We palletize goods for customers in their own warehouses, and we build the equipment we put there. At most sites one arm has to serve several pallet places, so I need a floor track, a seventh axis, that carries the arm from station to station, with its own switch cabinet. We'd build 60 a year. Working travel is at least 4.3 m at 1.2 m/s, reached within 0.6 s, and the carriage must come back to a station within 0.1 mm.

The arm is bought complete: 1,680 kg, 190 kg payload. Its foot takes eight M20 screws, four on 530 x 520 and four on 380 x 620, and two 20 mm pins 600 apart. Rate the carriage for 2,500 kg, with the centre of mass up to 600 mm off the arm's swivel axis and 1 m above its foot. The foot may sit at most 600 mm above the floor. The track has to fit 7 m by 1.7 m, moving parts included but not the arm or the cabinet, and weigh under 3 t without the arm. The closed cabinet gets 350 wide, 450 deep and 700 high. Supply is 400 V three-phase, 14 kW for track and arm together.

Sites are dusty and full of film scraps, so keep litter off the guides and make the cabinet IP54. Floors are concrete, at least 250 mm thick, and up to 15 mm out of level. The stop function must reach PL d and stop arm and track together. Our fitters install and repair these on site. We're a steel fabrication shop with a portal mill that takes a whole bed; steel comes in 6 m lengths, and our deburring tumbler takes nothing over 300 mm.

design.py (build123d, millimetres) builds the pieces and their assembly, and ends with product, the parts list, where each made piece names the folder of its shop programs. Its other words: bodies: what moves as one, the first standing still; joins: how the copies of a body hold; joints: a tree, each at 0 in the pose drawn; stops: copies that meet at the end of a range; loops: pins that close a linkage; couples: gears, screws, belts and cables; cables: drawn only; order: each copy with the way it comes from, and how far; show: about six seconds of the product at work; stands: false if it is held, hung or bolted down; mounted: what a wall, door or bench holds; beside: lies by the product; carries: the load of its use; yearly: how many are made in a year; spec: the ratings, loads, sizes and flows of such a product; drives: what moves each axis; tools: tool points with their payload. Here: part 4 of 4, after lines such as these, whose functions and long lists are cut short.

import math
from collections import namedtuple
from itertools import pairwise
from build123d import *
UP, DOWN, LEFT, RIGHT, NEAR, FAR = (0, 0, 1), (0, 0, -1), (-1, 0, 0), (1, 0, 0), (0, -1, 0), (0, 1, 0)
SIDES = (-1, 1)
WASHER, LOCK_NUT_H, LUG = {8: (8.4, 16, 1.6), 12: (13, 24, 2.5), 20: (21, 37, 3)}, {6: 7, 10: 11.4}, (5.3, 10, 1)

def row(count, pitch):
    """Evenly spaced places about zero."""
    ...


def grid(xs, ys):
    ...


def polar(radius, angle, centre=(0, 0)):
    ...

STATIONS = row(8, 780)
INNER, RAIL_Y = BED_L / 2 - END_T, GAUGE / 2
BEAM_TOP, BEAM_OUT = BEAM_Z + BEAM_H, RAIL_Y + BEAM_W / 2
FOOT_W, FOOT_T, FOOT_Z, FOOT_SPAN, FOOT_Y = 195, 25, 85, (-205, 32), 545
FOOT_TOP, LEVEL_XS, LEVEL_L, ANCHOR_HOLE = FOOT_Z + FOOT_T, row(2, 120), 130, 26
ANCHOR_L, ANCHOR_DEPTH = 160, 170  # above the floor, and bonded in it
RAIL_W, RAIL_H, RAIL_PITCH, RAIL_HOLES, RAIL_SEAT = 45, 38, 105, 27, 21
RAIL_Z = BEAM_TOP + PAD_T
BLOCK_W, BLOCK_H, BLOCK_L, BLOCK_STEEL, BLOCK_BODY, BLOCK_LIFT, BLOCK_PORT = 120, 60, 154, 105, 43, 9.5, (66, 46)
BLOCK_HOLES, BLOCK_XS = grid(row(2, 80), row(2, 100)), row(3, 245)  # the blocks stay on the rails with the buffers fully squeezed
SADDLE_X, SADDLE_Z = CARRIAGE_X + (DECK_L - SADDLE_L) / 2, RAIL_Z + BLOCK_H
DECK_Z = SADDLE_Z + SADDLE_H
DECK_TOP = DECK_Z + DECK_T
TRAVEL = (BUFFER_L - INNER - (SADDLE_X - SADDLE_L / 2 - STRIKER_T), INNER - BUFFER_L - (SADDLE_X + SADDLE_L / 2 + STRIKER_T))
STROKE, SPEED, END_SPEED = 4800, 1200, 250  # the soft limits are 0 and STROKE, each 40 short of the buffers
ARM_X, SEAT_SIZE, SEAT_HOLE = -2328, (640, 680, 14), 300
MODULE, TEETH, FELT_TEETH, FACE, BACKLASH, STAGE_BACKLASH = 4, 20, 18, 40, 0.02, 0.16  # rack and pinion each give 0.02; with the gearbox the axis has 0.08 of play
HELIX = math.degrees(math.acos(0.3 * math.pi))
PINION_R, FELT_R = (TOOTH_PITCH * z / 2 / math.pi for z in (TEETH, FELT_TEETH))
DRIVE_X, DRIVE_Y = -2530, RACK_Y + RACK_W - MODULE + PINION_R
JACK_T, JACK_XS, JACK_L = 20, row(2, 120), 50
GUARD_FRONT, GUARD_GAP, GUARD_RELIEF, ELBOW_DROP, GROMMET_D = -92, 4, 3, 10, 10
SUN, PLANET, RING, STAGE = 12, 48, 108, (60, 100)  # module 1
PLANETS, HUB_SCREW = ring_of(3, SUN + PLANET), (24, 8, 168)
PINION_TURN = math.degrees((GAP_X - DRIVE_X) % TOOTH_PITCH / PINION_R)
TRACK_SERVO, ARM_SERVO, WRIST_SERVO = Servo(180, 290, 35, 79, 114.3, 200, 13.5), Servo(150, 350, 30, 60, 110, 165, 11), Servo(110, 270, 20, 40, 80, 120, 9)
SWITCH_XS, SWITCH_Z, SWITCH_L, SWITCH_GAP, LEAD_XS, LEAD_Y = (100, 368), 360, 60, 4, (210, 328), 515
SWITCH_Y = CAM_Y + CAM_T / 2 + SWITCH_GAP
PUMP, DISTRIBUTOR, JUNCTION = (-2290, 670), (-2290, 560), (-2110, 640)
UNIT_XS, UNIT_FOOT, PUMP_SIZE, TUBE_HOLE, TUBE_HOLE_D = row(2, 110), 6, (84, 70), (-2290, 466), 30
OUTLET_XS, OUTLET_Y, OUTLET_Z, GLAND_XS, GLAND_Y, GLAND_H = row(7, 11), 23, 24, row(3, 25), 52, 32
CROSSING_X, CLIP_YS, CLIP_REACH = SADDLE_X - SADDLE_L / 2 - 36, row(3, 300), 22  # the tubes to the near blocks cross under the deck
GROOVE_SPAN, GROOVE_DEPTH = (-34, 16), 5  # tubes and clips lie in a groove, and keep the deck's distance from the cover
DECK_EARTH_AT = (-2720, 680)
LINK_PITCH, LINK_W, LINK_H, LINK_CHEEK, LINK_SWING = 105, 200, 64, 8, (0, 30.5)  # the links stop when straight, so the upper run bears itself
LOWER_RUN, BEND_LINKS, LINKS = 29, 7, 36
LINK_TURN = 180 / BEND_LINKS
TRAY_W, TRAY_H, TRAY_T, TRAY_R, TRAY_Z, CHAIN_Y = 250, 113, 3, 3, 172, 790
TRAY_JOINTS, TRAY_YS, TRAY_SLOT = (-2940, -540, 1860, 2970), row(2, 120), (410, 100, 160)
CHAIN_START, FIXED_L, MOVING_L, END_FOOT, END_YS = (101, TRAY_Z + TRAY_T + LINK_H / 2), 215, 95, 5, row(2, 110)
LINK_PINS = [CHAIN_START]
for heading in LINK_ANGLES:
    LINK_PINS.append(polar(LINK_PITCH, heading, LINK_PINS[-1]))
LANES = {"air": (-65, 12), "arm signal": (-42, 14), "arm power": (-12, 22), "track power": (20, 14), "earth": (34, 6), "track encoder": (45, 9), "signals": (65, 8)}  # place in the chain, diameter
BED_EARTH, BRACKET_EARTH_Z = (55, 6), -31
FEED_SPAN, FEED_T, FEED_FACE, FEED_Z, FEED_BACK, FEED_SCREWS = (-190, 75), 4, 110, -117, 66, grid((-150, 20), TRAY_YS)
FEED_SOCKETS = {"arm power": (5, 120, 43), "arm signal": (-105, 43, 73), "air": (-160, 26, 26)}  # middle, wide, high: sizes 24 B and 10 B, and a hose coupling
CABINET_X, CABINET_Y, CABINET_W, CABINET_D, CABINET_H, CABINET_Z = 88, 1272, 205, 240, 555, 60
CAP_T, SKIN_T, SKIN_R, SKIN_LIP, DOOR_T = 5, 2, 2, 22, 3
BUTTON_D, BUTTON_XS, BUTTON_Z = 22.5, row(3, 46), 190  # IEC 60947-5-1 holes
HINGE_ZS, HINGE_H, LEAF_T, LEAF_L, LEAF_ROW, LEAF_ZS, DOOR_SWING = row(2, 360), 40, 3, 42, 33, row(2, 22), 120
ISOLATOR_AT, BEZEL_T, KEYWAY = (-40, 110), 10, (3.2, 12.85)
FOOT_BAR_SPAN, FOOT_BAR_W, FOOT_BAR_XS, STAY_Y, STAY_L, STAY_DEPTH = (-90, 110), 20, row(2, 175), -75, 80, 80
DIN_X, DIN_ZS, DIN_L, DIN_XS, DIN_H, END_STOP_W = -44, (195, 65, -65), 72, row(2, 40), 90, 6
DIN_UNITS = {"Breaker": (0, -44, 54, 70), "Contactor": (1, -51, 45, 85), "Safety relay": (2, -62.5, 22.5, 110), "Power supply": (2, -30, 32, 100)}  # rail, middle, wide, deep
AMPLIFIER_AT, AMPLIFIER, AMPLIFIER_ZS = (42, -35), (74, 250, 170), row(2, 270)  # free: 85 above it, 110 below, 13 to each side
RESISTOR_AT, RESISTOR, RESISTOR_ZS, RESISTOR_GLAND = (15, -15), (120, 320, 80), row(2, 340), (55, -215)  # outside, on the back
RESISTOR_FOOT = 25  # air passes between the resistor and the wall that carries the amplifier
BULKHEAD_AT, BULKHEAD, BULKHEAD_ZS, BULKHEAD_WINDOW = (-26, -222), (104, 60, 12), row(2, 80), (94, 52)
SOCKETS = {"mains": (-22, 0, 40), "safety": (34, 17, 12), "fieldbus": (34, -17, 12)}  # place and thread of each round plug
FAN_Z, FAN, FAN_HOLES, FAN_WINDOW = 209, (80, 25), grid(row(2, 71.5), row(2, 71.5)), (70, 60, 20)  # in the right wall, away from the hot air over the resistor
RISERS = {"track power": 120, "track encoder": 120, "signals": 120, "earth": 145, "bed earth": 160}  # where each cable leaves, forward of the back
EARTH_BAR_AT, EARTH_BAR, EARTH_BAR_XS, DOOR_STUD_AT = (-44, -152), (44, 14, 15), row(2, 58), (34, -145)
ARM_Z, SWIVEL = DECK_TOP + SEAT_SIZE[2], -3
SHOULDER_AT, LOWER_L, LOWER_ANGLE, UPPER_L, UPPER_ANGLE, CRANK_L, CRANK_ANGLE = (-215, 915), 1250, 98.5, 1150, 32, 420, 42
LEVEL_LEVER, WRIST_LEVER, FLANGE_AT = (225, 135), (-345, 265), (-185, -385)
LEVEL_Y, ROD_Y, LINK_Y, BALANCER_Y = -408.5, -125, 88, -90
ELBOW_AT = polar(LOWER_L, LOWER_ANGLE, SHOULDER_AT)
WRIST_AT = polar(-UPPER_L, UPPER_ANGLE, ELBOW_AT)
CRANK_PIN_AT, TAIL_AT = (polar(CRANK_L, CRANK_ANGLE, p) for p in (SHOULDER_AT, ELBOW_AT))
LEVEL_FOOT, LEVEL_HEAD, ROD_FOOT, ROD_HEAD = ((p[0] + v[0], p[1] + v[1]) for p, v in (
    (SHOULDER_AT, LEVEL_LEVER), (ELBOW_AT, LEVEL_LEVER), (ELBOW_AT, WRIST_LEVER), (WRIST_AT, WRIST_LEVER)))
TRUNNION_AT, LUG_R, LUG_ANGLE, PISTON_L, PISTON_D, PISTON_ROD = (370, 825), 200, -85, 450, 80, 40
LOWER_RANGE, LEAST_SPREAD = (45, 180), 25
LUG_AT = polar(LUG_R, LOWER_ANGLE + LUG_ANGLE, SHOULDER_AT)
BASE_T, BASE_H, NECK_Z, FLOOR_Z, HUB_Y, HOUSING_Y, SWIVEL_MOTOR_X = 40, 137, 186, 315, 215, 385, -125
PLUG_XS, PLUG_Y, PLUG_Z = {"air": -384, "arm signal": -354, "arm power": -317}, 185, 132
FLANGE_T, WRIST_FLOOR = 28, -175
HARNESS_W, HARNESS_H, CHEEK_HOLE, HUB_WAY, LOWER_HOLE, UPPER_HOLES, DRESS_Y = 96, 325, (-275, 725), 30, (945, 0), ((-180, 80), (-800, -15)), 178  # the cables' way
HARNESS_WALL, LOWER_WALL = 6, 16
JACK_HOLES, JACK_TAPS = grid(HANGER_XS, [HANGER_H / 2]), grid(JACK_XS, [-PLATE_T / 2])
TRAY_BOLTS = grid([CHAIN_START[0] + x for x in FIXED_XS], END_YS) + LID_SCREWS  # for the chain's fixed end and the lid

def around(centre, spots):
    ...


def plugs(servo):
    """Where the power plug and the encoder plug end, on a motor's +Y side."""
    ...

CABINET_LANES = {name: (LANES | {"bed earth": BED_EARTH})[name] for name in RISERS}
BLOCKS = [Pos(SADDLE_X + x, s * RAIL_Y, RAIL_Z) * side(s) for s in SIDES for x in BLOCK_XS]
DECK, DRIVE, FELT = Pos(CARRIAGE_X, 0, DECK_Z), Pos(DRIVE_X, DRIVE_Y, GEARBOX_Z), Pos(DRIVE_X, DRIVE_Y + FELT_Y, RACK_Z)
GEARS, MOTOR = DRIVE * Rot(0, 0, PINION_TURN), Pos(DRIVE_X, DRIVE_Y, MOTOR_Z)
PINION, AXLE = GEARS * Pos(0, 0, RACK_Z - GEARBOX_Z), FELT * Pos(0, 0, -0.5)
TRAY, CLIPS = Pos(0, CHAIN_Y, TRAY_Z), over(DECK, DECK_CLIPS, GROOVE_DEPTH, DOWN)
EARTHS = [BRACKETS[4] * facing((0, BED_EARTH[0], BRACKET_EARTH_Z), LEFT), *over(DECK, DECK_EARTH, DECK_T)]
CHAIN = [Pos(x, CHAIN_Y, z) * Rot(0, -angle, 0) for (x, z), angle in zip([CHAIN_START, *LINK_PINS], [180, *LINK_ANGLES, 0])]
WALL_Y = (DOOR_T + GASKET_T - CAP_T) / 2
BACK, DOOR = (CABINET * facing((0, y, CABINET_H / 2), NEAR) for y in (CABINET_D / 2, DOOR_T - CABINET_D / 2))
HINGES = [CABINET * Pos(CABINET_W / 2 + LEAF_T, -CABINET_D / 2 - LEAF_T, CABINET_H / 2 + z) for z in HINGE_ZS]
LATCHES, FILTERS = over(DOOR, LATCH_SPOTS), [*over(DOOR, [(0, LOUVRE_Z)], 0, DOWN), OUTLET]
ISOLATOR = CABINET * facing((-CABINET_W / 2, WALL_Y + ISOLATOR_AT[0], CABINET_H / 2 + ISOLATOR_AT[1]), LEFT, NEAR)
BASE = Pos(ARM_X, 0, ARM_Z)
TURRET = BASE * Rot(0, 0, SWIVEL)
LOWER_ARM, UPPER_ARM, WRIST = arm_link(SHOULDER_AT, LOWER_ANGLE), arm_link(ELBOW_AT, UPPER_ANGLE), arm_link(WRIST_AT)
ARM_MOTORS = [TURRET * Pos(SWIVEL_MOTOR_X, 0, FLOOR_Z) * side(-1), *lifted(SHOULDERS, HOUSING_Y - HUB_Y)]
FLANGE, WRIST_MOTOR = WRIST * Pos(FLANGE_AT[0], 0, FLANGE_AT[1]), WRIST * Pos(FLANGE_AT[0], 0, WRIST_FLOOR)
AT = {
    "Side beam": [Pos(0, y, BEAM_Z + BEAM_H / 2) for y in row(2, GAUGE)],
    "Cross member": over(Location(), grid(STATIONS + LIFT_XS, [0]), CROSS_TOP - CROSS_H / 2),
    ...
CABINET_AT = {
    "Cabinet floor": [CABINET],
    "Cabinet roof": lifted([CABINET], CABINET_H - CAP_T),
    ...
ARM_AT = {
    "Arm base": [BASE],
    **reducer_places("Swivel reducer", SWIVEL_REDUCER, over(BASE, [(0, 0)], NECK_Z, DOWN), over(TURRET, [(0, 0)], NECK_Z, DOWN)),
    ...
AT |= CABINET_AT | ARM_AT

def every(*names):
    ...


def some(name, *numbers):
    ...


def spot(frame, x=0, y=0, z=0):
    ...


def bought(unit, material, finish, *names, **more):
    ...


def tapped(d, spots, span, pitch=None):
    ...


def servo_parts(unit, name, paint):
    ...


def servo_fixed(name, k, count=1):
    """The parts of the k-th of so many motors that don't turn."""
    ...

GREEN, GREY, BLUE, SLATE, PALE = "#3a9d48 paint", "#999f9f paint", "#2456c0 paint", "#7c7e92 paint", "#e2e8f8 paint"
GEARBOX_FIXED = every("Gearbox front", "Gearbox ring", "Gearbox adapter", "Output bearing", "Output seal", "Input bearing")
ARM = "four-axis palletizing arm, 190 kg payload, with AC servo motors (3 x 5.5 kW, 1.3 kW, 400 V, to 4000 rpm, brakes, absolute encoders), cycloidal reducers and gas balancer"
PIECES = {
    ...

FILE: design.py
    **bought(ARM, "alloy steel 42CrMo4", BLUE, *[name for name in ARM_AT if name.endswith(("pin", "reducer case"))], "Tool flange", "Wrist rod", "Balancer", "Balancer piston"),
    **bought(ARM, "ductile iron", BLUE, "Arm base", "Turret", "Lower arm", "Crank"),
    **bought(ARM, "aluminium A356", BLUE, "Rear link", "Upper arm", "Triangle", "Wrist", "Harness box"),
    **bought(ARM, "steel C45", "#55565c paint", "Level rod"),
    **servo_parts(ARM, "Arm motor", BLUE),
    **servo_parts(ARM, "Wrist motor", BLUE),
}
PIECES["Foot plate"]["threads"] = tapped(24, grid(LEVEL_XS, [0]), (FOOT_T, 0))
PIECES["Jack bar"]["threads"] = tapped(12, JACK_TAPS, (JACK_T, 0))

CHAIN_BODIES = [f"chain link {k + 1}" for k in range(LINKS)]
BODIES = {
    "bed": every("Side beam"),
    "carriage": [*every("Guide block", "Saddle", "Block screw", "Striker", "Striker screw", "Switch holder", "Holder screw", "Limit switch", "Switch nut", "Deck", "Deck screw", "Deck dowel", "Diamond pin",
                        "Tube clip", "Clip screw", "Pinion guard", "Grommet", "Guard screw", "Skirt", "Skirt screw",
                        "Tow bracket", "Tow screw", "Chain moving end", "Moving end screw", "Grease pump", "Distributor", "Junction box", "Unit screw", "Hanger", "Hanger screw",
                        "Gearbox plate", "Plate washer", "Plate screw", "Jack bar", "Jack bar screw", "Jack screw", "Jack nut", "Gearbox screw", "Felt axle", "Axle nut", "Grease elbow", "Motor screw",
                        "Arm seat", "Arm pin", "Arm diamond pin", "Arm washer", "Arm screw", "Arm base", "Swivel reducer case", "Swivel reducer bearing"),
                 "Earth lug-2", "Earth screw-2", *GEARBOX_FIXED, *servo_fixed("Track motor", 1)],
    "pinion": every("Gearbox carrier", "Key", "Pinion"),
    "track rotor": every("Track motor rotor", "Gearbox sun", "Hub screw"),
    **{f"planet {k}": some("Gearbox planet", k) for k in (1, 2, 3)},
    "felt pinion": every("Felt pinion"),
    "isolator lever": every("Isolator lever"),
    "door": [*every("Cabinet door", "Door gasket", "Door leaf", "Latch body", "Latch nut", "Door stud", "Door lug", "Stud nut", "Power lamp", "Stop button", "Fault lamp", "Contact block"),
             *some("Hinge screw", 1, 2, 3, 4), "Filter frame-1", "Filter mat-1", *some("Filter screw", 1, 2)],
    **{f"latch {k}": some("Latch tongue", k) for k in (1, 2)},
    **{body: [link] for body, link in zip(CHAIN_BODIES, every("Chain link"))},
    "turret": [*every("Turret", "Swivel reducer output", "Harness box", "Shoulder reducer case", "Shoulder reducer bearing"), "Rod pin-1", *[c for k in (1, 2, 3) for c in servo_fixed("Arm motor", k, 3)]],
    **{f"{axis} rotor": some("Arm motor rotor", k) + some("Input gear", k) for k, axis in enumerate(("swivel", "lower", "upper"), 1)},
    "lower arm": ["Lower arm-1", "Shoulder reducer output-1", "Elbow pin-1", "Rod pin-5"],
    "crank": ["Crank-1", "Shoulder reducer output-2", "Link pin-1"],
    "rear link": ["Rear link-1", *some("Link bearing", 1, 2, 3, 4)],
    "upper arm": ["Upper arm-1", "Link pin-2", "Wrist pin-1", *some("Elbow bearing", 1, 2)],
    "triangle": ["Triangle-1", *some("Elbow bearing", 3, 4), *some("Rod pin", 2, 3)],
    "level rod": ["Level rod-1", *some("Rod bearing", 1, 2, 3, 4)],
    "wrist rod": ["Wrist rod-1", *some("Rod bearing", 5, 6, 7, 8)],
    "wrist": [*every("Wrist", "Wrist reducer case", "Wrist reducer bearing"), "Rod pin-4", *some("Link bearing", 5, 6), *servo_fixed("Wrist motor", 1)],
    "flange": every("Tool flange", "Wrist reducer output"),
    "flange rotor": every("Wrist motor rotor", "Wrist input gear"),
    "balancer": ["Balancer-1"],
    "piston": ["Balancer piston-1", *some("Rod bearing", 9, 10)],
}


def joined(how, names, other):
    """Each copy to the copy or copies that other(k) names, k from 0."""
    return [[copy, mate, how] for k, copy in enumerate(every(names)) for mate in other(k)]


# The cabinet is TIG welded. The bed is MAG welded and stress relieved at 600 C; then all its seats are milled in one set-up.
JOINS = [
    *joined("weld", "Cross member", lambda k: every("Side beam")),
    *joined("weld", "Rail pad", lambda k: ["Side beam-1"]),
    *joined("weld", "Master pad", lambda k: ["Side beam-2"]),
    *joined("weld", "Rack seat", lambda k: ["Side beam-2"]),
    *joined("weld", "Tray bracket", lambda k: ["Side beam-2"]),
    *joined("weld", "End plate", lambda k: every("Side beam")),
    *joined("weld", "End rib", lambda k: some("End plate", k // 4 + 1) + some("Side beam", k // 2 % 2 + 1)),
    *joined("weld", "Cover ledge", lambda k: some("End plate", k + 1)),
    *joined("weld", "Eye boss", lambda k: some("Cross member", len(STATIONS) + k // 2 + 1)),
    *joined("weld", "Foot cheek", lambda k: some("Side beam", k // 16 + 1) + some("Foot plate", k // 2 + 1)),
    *joined("weld", "Foot web", lambda k: some("Side beam", k // 8 + 1) + some("Foot plate", k + 1)),
    *joined("weld", "Cabinet foot", lambda k: ["Cabinet floor-1"]),
    *[[wall, f"Cabinet {part}-1", "weld"] for wall in every("Left wall", "Right wall") for part in ("floor", "roof", "back")],
    *joined("weld", "Cabinet sill", lambda k: [("Cabinet floor-1", "Cabinet roof-1")[k], "Left wall-1", "Right wall-1"]),
    *joined("press", "Rack dowel", lambda k: some("Rack seat", k // 2 + 1)),
    *[[dowel, "Saddle-2", "press"] for dowel in every("Deck dowel", "Diamond pin")],
    ["Pinion-1", "Gearbox carrier-1", "press"],
    *[[dowel, "Deck-1", "press"] for dowel in every("Arm pin", "Arm diamond pin")],
    *joined("press", "Rail cap", lambda k: some("Rail", k // RAIL_HOLES + 1)),
    ["Door stud-1", "Cabinet door-1", "press"],
    *[[f"{name}-1", f"DIN rail-{rail + 1}", "clamp"] for name, (rail, *_) in DIN_UNITS.items()],
    *joined("clamp", "End stop", lambda k: some("DIN rail", k // 2 + 1)),
    ["Door gasket-1", "Cabinet door-1", "glue"],
    *joined("glue", "Buffer face", lambda k: some("Buffer", k + 1)),  # bonded by the buffer's maker
    ["Gearbox sun-1", "Track motor rotor-1", "clamp"],
    ["Zero plate-1", "Side beam-1", "glue"],
]

ACROSS = tuple(Vector(FAR).rotate(Axis.Z, SWIVEL))
BACKWARD = tuple(-Vector(ACROSS))


def hinge(name, on, moves, at, axis=UP, **more):
    return {"name": name, "type": "hinge", "on": on, "moves": moves, "at": at, "axis": axis, **more}


def pin(at, y=0):
    return spot(TURRET, at[0], y, at[1])


def chain_bends(steps):
    """Each chain hinge's angle when the carriage has run so many link pitches; the bend moves on by one link for every two."""
    whole, share = divmod(steps / 2, 1)
    ease = 7.8 * share * (1 - share)  # keeps the bend's height while it passes from one pin to the next
    entry, leaving = LINK_TURN * share - ease, LINK_TURN * (1 - share) - ease
    bent = dict(enumerate([entry, *[(180 - entry - leaving) / (BEND_LINKS - 1)] * (BEND_LINKS - 1), leaving], LOWER_RUN - int(whole) - 1))
    return [bent.get(k, 0) for k in range(LINKS)]


def chain_reach(bends):
    """How far to the right of its fixed end the chain ends."""
    return -LINK_PITCH * sum(math.cos(math.radians(sum(bends[:k + 1]))) for k in range(LINKS))


def chain_hinge(k):
    return hinge(f"chain {k + 1}", ["bed", *CHAIN_BODIES][k], CHAIN_BODIES[k], spot(CHAIN[k + 1]), FAR, range=[angle - PARKED[k] for angle in LINK_SWING], limp=True)


PARKED = chain_bends(0)
PISTON_RANGE = [reach - math.dist(LUG_AT, TRUNNION_AT) for reach in (math.dist(SHOULDER_AT, TRUNNION_AT) - LUG_R - 2, math.dist(polar(LUG_R, LOWER_RANGE[1] + LUG_ANGLE, SHOULDER_AT), TRUNNION_AT) + 2)]
JOINTS = [
    {"name": "track", "type": "slide", "on": "bed", "moves": "carriage", "at": (SADDLE_X, RAIL_Y, RAIL_Z + RAIL_H / 2), "axis": RIGHT, "range": TRAVEL},  # buffer to buffer
    hinge("pinion", "carriage", "pinion", spot(DRIVE)),
    hinge("track rotor", "carriage", "track rotor", spot(MOTOR)),
    *[hinge(f"planet {k + 1}", "pinion", f"planet {k + 1}", spot(GEARS, *at, sum(STAGE) / 2)) for k, at in enumerate(PLANETS)],
    hinge("felt pinion", "carriage", "felt pinion", spot(FELT, z=FACE / 2)),
    hinge("isolator", "bed", "isolator lever", spot(ISOLATOR), LEFT, range=[0, 90], holds_by=every("Isolator bezel", "Isolator lever")),
    hinge("door", "bed", "door", spot(HINGES[0]), range=[0, DOOR_SWING], after={"latch 1": 90, "latch 2": 90}),
    *[hinge(f"latch {k}", "door", f"latch {k}", spot(latch), NEAR, range=[0, 90], holds_by=some("Latch body", k) + some("Latch tongue", k)) for k, latch in enumerate(LATCHES, 1)],
    *map(chain_hinge, range(LINKS)),
    hinge("swivel", "carriage", "turret", spot(BASE, z=NECK_Z), range=[-180 - SWIVEL, 180 - SWIVEL]),
    hinge("lower", "turret", "lower arm", pin(SHOULDER_AT, -HUB_Y), BACKWARD, range=[angle - LOWER_ANGLE for angle in LOWER_RANGE], after={"upper": 19}),
    hinge("upper", "turret", "crank", pin(SHOULDER_AT, HUB_Y), ACROSS, range=[UPPER_ANGLE - 120, UPPER_ANGLE + 15.5], after={"lower": 55}),
    hinge("elbow", "lower arm", "upper arm", pin(ELBOW_AT), ACROSS),
    hinge("crank pin", "crank", "rear link", pin(CRANK_PIN_AT, LINK_Y), ACROSS),
    hinge("triangle", "lower arm", "triangle", pin(ELBOW_AT, -190), ACROSS),
    hinge("level rod", "turret", "level rod", pin(LEVEL_FOOT, LEVEL_Y), ACROSS),
    hinge("wrist", "upper arm", "wrist", pin(WRIST_AT), ACROSS),
    hinge("wrist rod", "triangle", "wrist rod", pin(ROD_FOOT, ROD_Y), ACROSS),
    hinge("trunnion", "turret", "balancer", pin(TRUNNION_AT, BALANCER_Y), ACROSS),
    {"name": "piston", "type": "slide", "on": "balancer", "moves": "piston", "at": spot(AT["Balancer"][0], 300), "axis": tuple(Vector(pin(LUG_AT)).sub(pin(TRUNNION_AT)).normalized()), "range": PISTON_RANGE},
    hinge("flange", "wrist", "flange", spot(FLANGE, z=FLANGE_T), range=[-360, 360]),
    hinge("swivel rotor", "turret", "swivel rotor", spot(ARM_MOTORS[0])),
    hinge("lower rotor", "turret", "lower rotor", spot(ARM_MOTORS[1]), BACKWARD),
    hinge("upper rotor", "turret", "upper rotor", spot(ARM_MOTORS[2]), ACROSS),
    hinge("flange rotor", "wrist", "flange rotor", spot(WRIST_MOTOR)),
]
LOOPS = [
    {"between": [CHAIN_BODIES[-1], "carriage"], "at": spot(CHAIN[-1]), "axis": FAR},
    {"between": ["rear link", "upper arm"], "at": pin(TAIL_AT, LINK_Y), "axis": ACROSS},
    {"between": ["level rod", "triangle"], "at": pin(LEVEL_HEAD, LEVEL_Y), "axis": ACROSS},
    {"between": ["wrist rod", "wrist"], "at": pin(ROD_HEAD, ROD_Y), "axis": ACROSS},
    {"between": ["piston", "lower arm"], "at": pin(LUG_AT, BALANCER_Y), "axis": ACROSS},
]
RATIO = 1 + RING / SUN
COUPLES = [
    {"follows": "pinion", "drive": "track", "ratio": -math.degrees(1 / PINION_R), "between": ["Pinion-1", "Rack-1"]},
    {"follows": "felt pinion", "drive": "pinion", "ratio": -TEETH / FELT_TEETH, "between": ["Felt pinion-1", "Pinion-1"]},
    {"follows": "track rotor", "drive": "pinion", "ratio": RATIO, "between": ["Gearbox sun-1", "Gearbox carrier-1"], "unit": True},
    *[{"follows": f"planet {k}", "drive": "pinion", "ratio": -RING / PLANET, "between": [f"Gearbox planet-{k}", "Gearbox carrier-1"], "unit": True} for k in (1, 2, 3)],
    {"follows": "swivel rotor", "drive": "swivel", "ratio": -125, "between": ["Input gear-1", "Swivel reducer output-1"], "unit": True},
    {"follows": "lower rotor", "drive": "lower", "ratio": 159, "between": ["Input gear-2", "Shoulder reducer output-1"], "unit": True},
    {"follows": "upper rotor", "drive": "upper", "ratio": 159, "between": ["Input gear-3", "Shoulder reducer output-2"], "unit": True},
    {"follows": "flange rotor", "drive": "flange", "ratio": 41, "between": ["Wrist input gear-1", "Wrist reducer output-1"], "unit": True},
]
# The track's peak is the gearbox's 400 N m, to which the amplifier limits the motor. The arm's reducers pass 80% of 35 / 88 and 8.3 / 23 N m.
# The arm's motors give their rated torque up to 1500 rpm and their rated power from there to 4000; 145 degrees a second are 3840 rpm.
# Through the parallel links, weight and payload ask at most 6000 N m of the lower arm and 1900 of the upper. The balancer takes 3900 of the 6000;
# loaded or empty, it leaves the lower arm's drive at most 2100 N m anywhere in its range.
DRIVES = [
    {"joint": "track", "by": every("Track motor stator", "Track motor rotor"), "rated": 3600, "peak": 9400, "speed": SPEED, "brake": True},
    {"joint": "swivel", "by": ["Arm motor stator-1", "Arm motor rotor-1"], "rated": 3500, "peak": 8800, "speed": 140, "brake": True},
    {"joint": "lower", "by": ["Arm motor stator-2", "Arm motor rotor-2"], "rated": 4400, "peak": 11100, "speed": 145, "brake": True},
    {"joint": "upper", "by": ["Arm motor stator-3", "Arm motor rotor-3"], "rated": 4400, "peak": 11100, "speed": 145, "brake": True},
    {"joint": "flange", "by": every("Wrist motor stator", "Wrist motor rotor"), "rated": 270, "peak": 750, "speed": 420, "brake": True},
]


def lead(body, d, corners, frame=Location()):
    """Points and headings of a cable that runs through these corners, with round bends."""
    points = [(frame * Pos(*corner)).position for corner in corners]
    ways = [(b - a).normalized() for a, b in zip(points, points[1:])]
    stations = [(points[0], ways[0])]
    for corner, u, v in zip(points[1:], ways, ways[1:]):
        back = BEND * d * math.tan(math.radians(u.get_angle(v) / 2))
        stations += [(corner - u * back, u), (corner + v * back, v)]
    return [[body, tuple(point), tuple(way)] for point, way in [*stations, (points[-1], ways[-1])]]


def cable(d, finish, *stretches):
    return {"d": d, "finish": finish, "through": [station for body, *way in stretches for station in lead(body, d, *way)]}


def from_cabinet(name):
    """From the amplifier or the earth bar down through the entry plate, and side by side to below the tray; on the floor the cable bridge that comes with the track covers them."""
    (lane, d), forward = CABINET_LANES[name], RISERS[name]
    start = [(lane, AMPLIFIER_AT[1] - AMPLIFIER[1] / 2, forward)]
    if name in EARTH_POSTS:
        start = [*[(EARTH_POSTS[name], EARTH_BAR_AT[1], z) for z in (EARTH_FRONT, forward)], (lane, EARTH_BAR_AT[1] - 50, forward)]
    return [*[spot(BACK, *point) for point in start], (CABINET_X + lane, CABINET_Y + CABINET_D - forward, d / 2), (CABINET_X + lane, CHAIN_Y + lane, d / 2)]


def from_feed(name):
    """From the back of its socket in the feed panel."""
    return [spot(TRAY, FEED_SOCKETS[name][0], y, FEED_Z) for y in (FEED_BACK, LANES[name][0])]


def chain_cable(name):
    """Up through the tray's window and through the chain to its plug on the carriage."""
    lane, d = LANES[name]
    y, z = CHAIN_Y + lane, LINK_PINS[-1][1]
    start = from_feed(name) if name in FEED_SOCKETS else from_cabinet(name)
    fixed = [*start, (TRAY_SLOT[0], y, start[-1][2]), (TRAY_SLOT[0], y, CHAIN_START[1]), (CHAIN_START[0], y, CHAIN_START[1])]
    if name in PLUG_XS:
        onward = [(ARM_X + PLUG_XS[name], y, z), spot(BASE, PLUG_XS[name], PLUG_Y, PLUG_Z)]
    elif name == "earth":
        onward = [(DECK_EARTH_AT[0], y, z), (DECK_EARTH_AT[0], y, DECK_TOP + d / 2), spot(EARTHS[1], 0, LUG[1] / 2, d / 2)]
    elif name == "signals":
        onward = [(DRIVE_X, y, z), (JUNCTION[0], CHAIN_Y, GLAND_Z), (JUNCTION[0], JUNCTION[1] + GLAND_Y, GLAND_Z)]
    else:
        plug = spot(MOTOR, *plugs(TRACK_SERVO)[name == "track encoder"])
        onward = [(DRIVE_X, y, z), (DRIVE_X, y, plug[2]), plug]
    links = [lead(body, d, [(LINK_PITCH / 2, lane, 0), (LINK_PITCH, lane, 0)], frame)[0] for body, frame in zip(CHAIN_BODIES, CHAIN[1:])]
    return {"d": d, "finish": GREEN_YELLOW if name == "earth" else SHEATH, "through": lead("bed", d, fixed) + links + lead("carriage", d, [(LINK_PINS[-1][0] + 40, y, z), *onward])}


def wire(d, *corners, finish="black rubber"):
    """Inside the cabinet, in the coordinates of its back: across, up and forward."""
    return cable(d, finish, ("bed", corners, BACK))


def terminal(name, top, forward, across=0):
    rail, middle, *_ = DIN_UNITS[name]
    return middle + across, DIN_ZS[rail] + (DIN_H if top else -DIN_H) / 2, forward


def bridge(d, start, end, level):
    """Joins two terminals that look the same way."""
    return wire(d, start, (start[0], level, start[2]), (end[0], level, end[2]), end)


def drop(d, start, name):
    """From a unit's underside straight down into the top of the named one."""
    return wire(d, start, (start[0], terminal(name, True, 0)[1], start[2]))


def to_amplifier(d, start, level):
    """From a unit's underside round into the amplifier's side."""
    return wire(d, start, (start[0], level, start[2]), (AMPLIFIER_AT[0] - AMPLIFIER[0] / 2, level, start[2]))


def from_socket(name, d, forward, *corners):
    """From the back of a socket in the bulkhead."""
    x, y = around(BULKHEAD_AT, [SOCKETS[name][:2]])[0]
    return wire(d, (x, y, CAP_T + BULKHEAD[2]), (x, y, forward), *corners)


def door_loop(d, finish, inside, on_door):
    """Hangs in a loop between the cabinet and its door, long enough for the door's whole swing."""
    return cable(d, finish, ("bed", inside, BACK), ("door", on_door, DOOR))


def grease_tube(k, *onward):
    """From the distributor's k-th outlet down through the deck; onward starts with the height at which it turns."""
    outlet, x, z = DISTRIBUTOR[0] + OUTLET_XS[k], TUBE_HOLE[0] + row(len(OUTLET_XS), 4.1)[k], DECK_TOP + OUTLET_Z
    start = [(outlet, DISTRIBUTOR[1] - OUTLET_Y, z), (outlet, DISTRIBUTOR[1] - 40, z), (x, TUBE_HOLE[1] + 20, z), (x, TUBE_HOLE[1], z), (x, TUBE_HOLE[1], onward[0])]
    return cable(4, "white plastic", ("carriage", [*start, *[(x if u is None else u, v, w) for u, v, w in onward[1:]]]))


def near_tube(k):
    """Crosses under the deck, beyond the strikers."""
    x, y, z, port = CROSSING_X + 6 - 6 * k, -BEAM_OUT - 6 * k, DECK_Z - 31 - 5 * k, PORTS[k]
    high = DECK_Z + GROOVE_DEPTH - 2
    return grease_tube(k, z, (x, TUBE_HOLE[1], z), (x, TUBE_HOLE[1], high), (x, y, high), (x, y, port[2]), (port[0], y, port[2]), port)


def far_tube(k, port, rise=0):
    return grease_tube(k, port[2] + rise, (port[0], TUBE_HOLE[1], port[2] + rise), port)


def switch_lead(k):
    """Back over the rack, and up through the deck."""
    x, hole, gland = SADDLE_X + SWITCH_XS[k], SADDLE_X + LEAD_XS[k], (JUNCTION[0] + GLAND_XS[k + 1], JUNCTION[1] - GLAND_Y, GLAND_Z)
    under = [(x, SWITCH_Y + SWITCH_L, SWITCH_Z), (x, LEAD_Y, SWITCH_Z), (hole, LEAD_Y, SWITCH_Z), (hole, LEAD_Y, GLAND_Z)]
    return cable(5, SHEATH, ("carriage", [*under, (gland[0], gland[1] - 35, GLAND_Z), gland]))


def swivel_cable(name, y):
    """Lies loose in the foot, and twists over the 550 from there up to its clamp in the harness box: 330 degrees a metre, in cable that is rated for 360."""
    plug, d, top = PLUG_XS[name], LANES[name][1], FLOOR_Z + HARNESS_H - HARNESS_WALL
    foot = [(plug, 145, PLUG_Z), (plug, 90, PLUG_Z), (plug, y, 11), (0, y, 11), (0, y, 84)]
    return cable(d, HARNESS, ("carriage", foot, BASE), ("turret", [(0, y, top - 2), (0, y, top)], TURRET))


def swivel_motor_cable(k):
    _, y, z = plugs(ARM_SERVO)[k]
    x, out, low = 20 * k - 20, -185 - 20 * k, FLOOR_Z + 50 + 15 * k
    return cable(MOTOR_LEADS[k], HARNESS, ("turret", [(x, -HARNESS_W / 2, low), (x, out, low), (SWIVEL_MOTOR_X, out, FLOOR_Z + z), (SWIVEL_MOTOR_X, -y, FLOOR_Z + z)], TURRET))


def shoulder_motor_cable(s, k):
    _, below, out = plugs(ARM_SERVO)[k]
    (sx, sz), (hx, hz), x, y, low = SHOULDER_AT, CHEEK_HOLE, 30 + 20 * k, s * (135 + 14 * k), FLOOR_Z + 20
    hx, hang, end = hx + 6 - 12 * k, sz - below - 45 - 12 * k, s * (HOUSING_Y + out)
    return cable(MOTOR_LEADS[k], HARNESS, ("turret", [(x, s * HARNESS_W / 2, low), (x, y, low), (hx, y, low), (hx, y, hz), (hx, s * (HOUSING_Y + 30), hz), (sx, end, hang), (sx, end, sz - below)], TURRET))


def wrist_cable(k, d, end):
    """Through the shoulder's hub and both arms; it loops round the elbow and the wrist on their far side."""
    e, (sx, sz), (inlet, outlet) = 9.5 * (k - 1), SHOULDER_AT, UPPER_HOLES
    return cable(d, HARNESS,
                 ("turret", [(20 + e, HUB_WAY, FLOOR_Z + HARNESS_H), (20 + e, HUB_WAY, 690 + e), (sx + 25 + e, HUB_WAY, 690 + e), (sx + 25 + e, HUB_WAY, sz - 160)], TURRET),
                 ("lower arm", [(45, HUB_WAY, -e), (LOWER_HOLE[0], HUB_WAY, -e), (LOWER_HOLE[0], DRESS_Y, -e), (LOWER_L - 110, DRESS_Y, -e)], LOWER_ARM),
                 ("upper arm", [(-100, DRESS_Y, inlet[1] - 30 + e), (inlet[0], DRESS_Y, inlet[1] + e), (inlet[0], 0, inlet[1] + e), (-520, 0, 30 + e), (outlet[0], 0, outlet[1] + e),
                                (outlet[0], 122, outlet[1] + e), (-900, 122, e), (-1010, DRESS_Y, e), (90 - UPPER_L, DRESS_Y, e)], UPPER_ARM),
                 ("wrist", [(-30, DRESS_Y, e), (-80, DRESS_Y, e), (end[0], DRESS_Y, end[2]), end], WRIST))


BEND, SHEATH, HARNESS, GREEN_YELLOW, MOTOR_LEADS = 3.3, "#8a8d92 rubber", "#1c2f66 rubber", "#9bb02a rubber", (12, 8)  # a bend's radius in diameters; power and encoder
GLAND_Z, EARTH_FRONT, EARTH_POSTS = DECK_TOP + GLAND_H, CAP_T + EARTH_BAR[2], {"door": -50, "earth": -38, "bed earth": -27}
PORTS, ELBOW_PORT = [spot(block, BLOCK_PORT[0], BLOCK_BODY + 9, BLOCK_PORT[1]) for block in BLOCKS], spot(AXLE, 16, 0, -ELBOW_DROP)
OVER_RACK, RELAY_FRONT = SWITCH_Z + 40, (DIN_UNITS["Safety relay"][1], DIN_ZS[2], CAP_T + DIN_UNITS["Safety relay"][3])
ISOLATOR_ENDS = [(24 - CABINET_W / 2, ISOLATOR_AT[1] + 30 * s, CABINET_D / 2 - WALL_Y - ISOLATOR_AT[0]) for s in SIDES]
FAN_END = (CABINET_W / 2 - SKIN_T - FAN[1] / 2, FAN_Z - FAN[0] / 2, CABINET_D / 2 - WALL_Y)
WRIST_ENDS = [*[(FLANGE_AT[0], y, WRIST_FLOOR + z) for _, y, z in plugs(WRIST_SERVO)], (-130, 90, -70)]
BOND = Vector(spot(EARTHS[0], z=BED_EARTH[1] / 2)) - (0, 0, LUG[1] / 2)

# Supply rails. The arm's controller is left out; it stands outside the cell's fence, and its lockable main switch cuts both track and arm.
#   400 V three-phase, 20 A, from that switch: bulkhead > isolator > breaker > contactor > amplifier (12 A rated, 36 A peak). The breaker also feeds the power supply.
#   24 V, 5 A, from the power supply, which limits its current: amplifier logic 0.6 A, track brake 1 A, grease pump 0.4 A, fan 0.1 A; safety relay, contactor coil, lamps and switches 0.5 A.
#   The arm's 9.5 kVA, its 24 V for the brakes and its 6 bar of air go from the controller to the feed panel under the tray; none of them enters the cabinet.
# Stop circuit: two channels throughout, PL d. Gate switches, the pendant's stop and enabling switch and the cell's stop buttons are inputs of the controller's safety unit.
#   The cabinet's stop button is one more such input: door loom > safety relay's terminals > the bulkhead's safety socket.
#   The safety unit's two outputs come back through that socket to the safety relay's inputs, so whatever stops the arm stops the track.
#   The relay at once gives the amplifier its stop input, and the carriage stands within 0.5 s; after 0.6 s it sets safe torque off and drops the contactor, and the brake closes.
#   The contactor's mirror contact reports back through relay and socket. The only reset is the controller's, outside the fence.
# What each part hangs on
#   Track motor: the amplifier's power stage, "track power", 4 x 2.5 mm2. Its brake: the amplifier's brake output, a 1 mm2 pair in the same cable.
#   Braking resistor: the amplifier's chopper, at 780 V 15 kW against the 11.3 of a stop. A stop with the rated load gives 2.48 kJ, so its 1 kW lasts one every 2.5 s.
#   Its cut-out goes to an input of the amplifier, in the same cable.
#   Track encoder: the amplifier's feedback input, "track encoder". The amplifier follows the arm's controller by fieldbus, through the bulkhead.
#   Limit switches, grease pump and its level switch: junction box, "signals", the amplifier's inputs and its pump output.
#   With one switch on a cam the amplifier brakes to END_SPEED toward that end, whatever the controller asks; with both, it stops and lets the carriage only back out.
#   Power lamp and fault lamp: the safety relay's signal outputs, door loom.
#   Arm motors and brakes: the controller's amplifiers, "arm power" (9 x 2.5, 3 x 1.5, earth and 8 x 0.75 mm2, 22 across all the way), connector box, harness box.
#   Arm encoders: the controller's feedback inputs, "arm signal".
#   Earth: bulkhead > earth bar > amplifier, door, bed and carriage, each by a wire of its own; motor, resistor and arm by the earth cores of their cables.
#   Fan: the power supply. It draws air in through the door's filter, past the amplifier's 150 W, and blows it out through the filter in the right wall.
CABLES = [  # each is drawn as one sheath, without its cores
    *map(chain_cable, LANES),
    from_socket("mains", 8, ISOLATOR_ENDS[0][2], (ISOLATOR_ENDS[0][0], -160, ISOLATOR_ENDS[0][2]), ISOLATOR_ENDS[0]),
    bridge(8, ISOLATOR_ENDS[1], terminal("Breaker", True, 40, -6), 267),
    drop(8, terminal("Breaker", False, 40, -6), "Contactor"),
    to_amplifier(8, terminal("Contactor", False, 62, 6), -8),
    drop(4, terminal("Breaker", False, 25, 24), "Power supply"),
    bridge(4, terminal("Power supply", False, 30), terminal("Safety relay", False, 30, 4), -126),
    drop(4, terminal("Contactor", False, 30, -12), "Safety relay"),
    to_amplifier(4, terminal("Power supply", False, 78, 8), -126),
    to_amplifier(4, terminal("Safety relay", False, 62), -138),
    from_socket("safety", 7, 48, (terminal("Safety relay", False, 48, -5)[0], -175, 48), terminal("Safety relay", False, 48, -5)),
    from_socket("fieldbus", 5, 75, (12, -190, 75), (12, AMPLIFIER_AT[1] - AMPLIFIER[1] / 2, 75)),
    wire(8, (RESISTOR_GLAND[0], AMPLIFIER_AT[1] - AMPLIFIER[1] / 2, 60), (*RESISTOR_GLAND, 60), (*RESISTOR_GLAND, -RESISTOR_FOOT - 58), (RESISTOR_GLAND[0], RESISTOR_AT[1] - RESISTOR[1] / 2, -RESISTOR_FOOT - 58)),
    wire(3, terminal("Power supply", True, 50, 14), (terminal("Power supply", True, 50, 14)[0], 120, 50), (FAN_END[0], 120, FAN_END[2]), FAN_END),
    door_loop(6, "black rubber", [RELAY_FRONT, (*RELAY_FRONT[:2], 195), (RELAY_FRONT[0], 130, 195), (0, 130, 195), (0, -80, 195)], [(BUTTON_XS[2], y, -32) for y in (-80, BUTTON_Z - 20)]),
    *[cable(4, "black rubber", ("door", [(x + 15, BUTTON_Z, -32), (next_x - 15, BUTTON_Z, -32)], DOOR)) for x, next_x in zip(BUTTON_XS, BUTTON_XS[1:])],
    wire(4, (-60, EARTH_BAR_AT[1] - EARTH_BAR[1] / 2, 12), (-60, BULKHEAD_AT[1] + BULKHEAD[1] / 2, 12), finish=GREEN_YELLOW),
    wire(4, (EARTH_BAR_AT[0] + EARTH_BAR[0] / 2, EARTH_BAR_AT[1], 16), (AMPLIFIER_AT[0] - AMPLIFIER[0] / 2, EARTH_BAR_AT[1], 16), finish=GREEN_YELLOW),
    door_loop(4, GREEN_YELLOW, [*[(EARTH_POSTS["door"], EARTH_BAR_AT[1], z) for z in (EARTH_FRONT, 200)], (-10, EARTH_BAR_AT[1], 200), (-10, -230, 200)],
              [(DOOR_STUD_AT[0], y, z) for y, z in ((-230, -20), (-190, -20), (-165, -2), (DOOR_STUD_AT[1] - LUG[1] / 2, -2))]),
    cable(BED_EARTH[1], GREEN_YELLOW, ("bed", [*from_cabinet("bed earth"), (BOND.X, BOND.Y, BED_EARTH[1] / 2), tuple(BOND)])),
    *map(switch_lead, (0, 1)),
    cable(5, SHEATH, ("carriage", [(JUNCTION[0] + GLAND_XS[0], JUNCTION[1] - GLAND_Y, GLAND_Z), (JUNCTION[0] + GLAND_XS[0], DISTRIBUTOR[1], GLAND_Z), (PUMP[0] + 95, DISTRIBUTOR[1], GLAND_Z),
                                   (PUMP[0] + 95, PUMP[1], GLAND_Z), (PUMP[0] + PUMP_SIZE[0] / 2, PUMP[1], GLAND_Z)])),
    cable(6, "white plastic", ("carriage", [(PUMP[0], PUMP[1] - PUMP_SIZE[1] / 2, DECK_TOP + OUTLET_Z), (DISTRIBUTOR[0], DISTRIBUTOR[1] + 15, DECK_TOP + OUTLET_Z)])),
    *map(near_tube, range(3)),
    far_tube(3, PORTS[3], 6), far_tube(4, PORTS[4]), far_tube(6, PORTS[5]),
    grease_tube(5, OVER_RACK, (None, ELBOW_PORT[1], OVER_RACK), (None, *ELBOW_PORT[1:]), ELBOW_PORT),
    swivel_cable("arm power", 13), swivel_cable("arm signal", -7), swivel_cable("air", -22),
    *map(swivel_motor_cable, (0, 1)),
    *[shoulder_motor_cable(s, k) for s in SIDES for k in (0, 1)],
    wrist_cable(1, 9, WRIST_ENDS[0]), wrist_cable(2, 8, WRIST_ENDS[1]), wrist_cable(0, 10, WRIST_ENDS[2]),
]


def put(copies, way=UP, travel=100):
    return {"put": copies, "from": way, "travel": travel}


def each(*names, way=UP, travel=100):
    """One step for each piece, all its copies together."""
    return [put(every(name), way, travel) for name in names]


def halves(name, ways, travel=100):
    """The first half of a piece's copies from one way, the rest from the other."""
    copies = every(name)
    return [put(part, way, travel) for part, way in zip((copies[:len(copies) // 2], copies[len(copies) // 2:]), ways)]

def sideways(copies, rise, way, travel=300):
    """Brought in from the side, then lowered."""
    return {"put": copies, "path": [(0, 0, rise), tuple(travel * v for v in way)]}


def group(name, steps, way=UP, travel=100):
    return [{"group": name, "steps": steps}, put([f"@{name}"], way, travel)]


def rail_steps(k):
    holes = range((k - 1) * RAIL_HOLES + 1, k * RAIL_HOLES + 1)
    return [put(some("Rail", k)), put(some("Rail screw", *holes)), put(some("Rail cap", *holes))]


def saddle_steps(k, left, right):
    """A saddle with its two strikers; the near saddle is the far one turned round."""
    first = 4 * k - 3
    return [put(some("Saddle", k)), put(some("Striker", 2 * k - 1), left), put(some("Striker", 2 * k), right),
            put(some("Striker screw", first, first + 1), left), put(some("Striker screw", first + 2, first + 3), right)]


def filter_steps(k, way):
    return [put(some("Filter frame", k) + some("Filter mat", k), way), put(some("Filter screw", 2 * k - 1, 2 * k), way)]


def switch_steps(k):
    return [put(some("Switch holder", k)), put(some("Limit switch", k), FAR), put(some("Switch nut", k), NEAR), put(some("Switch nut", k + 2), FAR)]


OUTWARD, ENDWISE, INWARD = (NEAR, FAR), (LEFT, RIGHT), (RIGHT, LEFT)
BLOCK_WAYS = [[(BLOCK_L / 2 + 2 - SADDLE_X - x, 0, 0), (0, 0, 150)] for x in BLOCK_XS]  # the blocks slide on at the rails' joint
ORDER = [
    put(["Side beam-1"]), put(every("Cross member"), FAR), put(["Side beam-2"], FAR),
    *each("Rail pad", "Master pad", "Eye boss"), *each("Rack seat", "Tray bracket", way=FAR),
    *each("Foot web", "Foot cheek", "Foot plate", way=DOWN),
    *halves("End plate", ENDWISE), *each("Cover ledge"),
    put(some("End rib", 1, 2, 5, 6), NEAR), put(some("End rib", 3, 4, 7, 8), FAR),
    *each("Lifting eye", "Levelling nut"), *each("Levelling screw", travel=150),
    *halves("Floor pad", OUTWARD, 200), *each("Anchor", travel=ANCHOR_L + ANCHOR_DEPTH), *each("Anchor washer", "Anchor nut"),
    put(["Zero plate-1"], NEAR, 20),
    *each("Cam", "Cam screw"),
    *rail_steps(3), *rail_steps(1), *[{"put": some("Guide block", k + 1, k + 4), "path": way} for k, way in enumerate(BLOCK_WAYS)], *rail_steps(4), *rail_steps(2),
    *each("Rack", way=FAR, travel=400), *each("Rack screw", "Rack dowel"),
    *[put(some("Buffer", k) + some("Buffer face", k)) for k in (1, 2, 3, 4)], *halves("Buffer washer", ENDWISE, 40), *halves("Buffer screw", ENDWISE, 50),
    *group("near saddle", saddle_steps(1, RIGHT, LEFT)), *group("far saddle", saddle_steps(2, LEFT, RIGHT)), *each("Block screw"),
    *group("left switch", switch_steps(1), FAR), *group("right switch", switch_steps(2), FAR), *each("Holder screw", way=FAR, travel=40),
    *each("Cover support", travel=200), *each("Support screw", "Middle cover", "End cover", "Cover screw", "Diamond pin"),
    *group("deck", [put(["Deck-1"]), *each("Tube clip", "Clip screw", way=DOWN)]), *each("Deck dowel", "Deck screw", "Skirt", "Skirt screw"), *each("Hanger", way=FAR, travel=300), *each("Hanger screw"),
    *group("drive", [
        put(["Gearbox plate-1"]), put(["Felt axle-1"], DOWN, 60), *each("Axle nut"),
        put(GEARBOX_FIXED + every("Gearbox carrier", "Gearbox planet", "Gearbox sun"), UP, 150), *each("Gearbox screw", way=DOWN), put(["Key-1"], (*polar(1, PINION_TURN), 0), 20),
        *each("Pinion", way=DOWN), {"put": ["Felt pinion-1"], "from": DOWN, "travel": 45, "at": spot(FELT), "lead": -2 * math.pi * FELT_R / math.tan(math.radians(HELIX))},
        *each("Grease elbow", way=DOWN)], FAR, 300),
    *each("Plate washer", "Plate screw", way=DOWN, travel=60), *each("Jack bar", "Jack bar screw", "Jack nut", "Jack screw", way=FAR, travel=60),
    *group("guard", [put(["Pinion guard-1"]), put(["Grommet-1"], RIGHT, 20)], FAR, 300), *each("Guard screw", way=FAR),
    put([*servo_fixed("Track motor", 1), "Track motor rotor-1"]), *each("Motor screw"), put(["Hub screw-1"], FAR, 100),
    *each("Grease pump", "Distributor", "Junction box", "Unit screw", "Tow bracket", "Tow screw"),
    put(["Earth lug-1"], LEFT), put(["Earth screw-1"], LEFT), put(["Earth lug-2"]), put(["Earth screw-2"]),
    *each("Left tray", "Feed tray", "End tray", way=FAR, travel=300), {"put": ["Tray edging-1"], "in_place": "wound"}, *each("Feed panel", way=FAR, travel=300),
    *each("Tray screw", "Feed screw", travel=120), put(every("Tray nut")[len(TRAY_BOLTS):], DOWN), *each("Chain fixed end", "Fixed end screw", travel=120),
    *[{"put": [link], "in_place": "opened"} for link in every("Chain link", "Chain moving end")], *each("Moving end screw", "Tray lid", "Lid screw", travel=120), put(every("Tray nut")[:len(TRAY_BOLTS)], DOWN),
    *each("Cabinet anchor", travel=STAY_L + STAY_DEPTH),
    *group("cabinet", [
        put(["Cabinet floor-1"]), *each("Cabinet foot", way=DOWN), *each("Left wall", "Right wall", "Cabinet back", "Cabinet roof"), *each("Cabinet sill", way=NEAR),
        {"put": ["Entry plate-1"], "path": [(0, 0, 40), (-10, 0, 0), (0, -300, 0)]}, sideways(some("Panel screw", 9, 10), 40, NEAR),
        {"put": ["Fan-1"], "path": [(-40, 0, 0), (0, -300, 0)]}, *each("Fan screw", way=RIGHT),
        *each("DIN rail", "DIN screw", *DIN_UNITS, "End stop", "Amplifier", "Earth bar", way=NEAR, travel=300),
        {"put": ["Bulkhead-1"], "path": [(0, -190, 0), (0, 0, 30), (0, -100, 0)]},
        {"put": some("Panel screw", 1, 2, 3, 4, 5, 6), "path": [(0, -200, 0), (0, 0, 30), (0, -100, 0)]},
        *each("Braking resistor", "Resistor gland", way=FAR), put(some("Panel screw", 7, 8), FAR), *filter_steps(2, RIGHT),
        put(every("Isolator bezel", "Isolator lever"), LEFT, 40), put(["Isolator-1"], RIGHT, 20)]),
    *[{"put": step["put"], "path": [(0, 0, 35), (40 * step["from"][0], 0, 0), (0, -150, 0)]} for name in ("Cabinet washer", "Cabinet nut") for step in halves(name, INWARD)],
    {"group": "door", "steps": [*each("Cabinet door", "Door stud", "Power lamp", "Stop button", "Fault lamp", way=NEAR), *[put(some("Latch body", k) + some("Latch tongue", k), FAR) for k in (1, 2)],
                                *each("Latch nut", way=NEAR), *each("Door gasket", "Contact block", "Door lug", "Stud nut", way=FAR), *filter_steps(1, FAR)]},
    {"put": ["@door"], "path": [(15, 0, 0), (0, -100, 0)]},
    *[put(some("Wall leaf", k) + some("Door leaf", k), (1, -1, 0), 60) for k in (1, 2)],
    *halves("Hinge screw", (NEAR, RIGHT), 30),
    *each("Arm pin", "Arm diamond pin", "Arm seat"), put(every(*ARM_AT), UP, 600),
    *[sideways(some(name, *numbers), 92, way, 400) for name in ("Arm washer", "Arm screw") for numbers, way in (((1, 2, 5, 6), LEFT), ((3, 4, 7, 8), RIGHT))],
]


def run(start, end, arm_from, arm_to, speed=1120):
    """The carriage runs from one chain pitch to another, and the arm moves meanwhile."""
    length = abs(end - start) * LINK_PITCH
    moves = round(length / speed / 0.094)
    for share in [(k + 1) / moves for k in range(moves)]:
        bends = chain_bends(round(start + (end - start) * share, 3))
        chain = {f"chain {n + 1}": angle - PARKED[n] for n, angle in enumerate(bends[:-1])}
        arm = {axis: a + (arm_to[axis] - a) * share for axis, a in arm_from.items()}
        yield {"move": {"track": chain_reach(bends) - chain_reach(PARKED), **chain, **arm}, "seconds": length / speed / moves, "steady": True}


HOME, PICK, CARRY, OVER, PLACE = (dict(zip(("swivel", "lower", "upper", "flange"), pose)) for pose in ((0, 0, 0, 0), (93, 32, -22, 0), (93, 5, 15, 0), (135, 15, 18, 90), (135, 40, -12, 180)))
SHOW = [{"move": PICK, "seconds": 1.2}, {"move": CARRY, "seconds": 0.6}, *run(0, 26, CARRY, OVER), {"move": PLACE, "seconds": 0.6}, {"move": OVER, "seconds": 0.5},
        *run(26, 4, OVER, HOME), *run(4, 0, HOME, HOME, END_SPEED)]

product = {
    "name": "Floor track (seventh axis) with palletizing arm",
    "yearly": 60,
    "pieces": PIECES,
    "bodies": BODIES,
    "joins": JOINS,
    "joints": JOINTS,
    "stops": [{"joint": "track", "at": TRAVEL[0], "between": ["Striker-3", "Buffer face-2"]}, {"joint": "track", "at": TRAVEL[1], "between": ["Striker-4", "Buffer face-4"]},
              {"joint": "door", "at": DOOR_SWING, "between": ["Door leaf-1", "Wall leaf-1"]}],
    "loops": LOOPS,
    "couples": COUPLES,
    "drives": DRIVES,
    "tools": [{"on": "Tool flange-1", "at": spot(FLANGE), "payload_kg": 190}],
    "carries": [{"on": ["Deck-1"], "newtons": 24500}],
    "cables": CABLES,
    "order": ORDER,
    "show": SHOW,
    "stands": False,
    "mounted": every("Floor pad", "Anchor"),
    "beside": every(*CABINET_AT),
    "spec": {"grams": 4480000, "volts": 400, "watts": 14000},
}
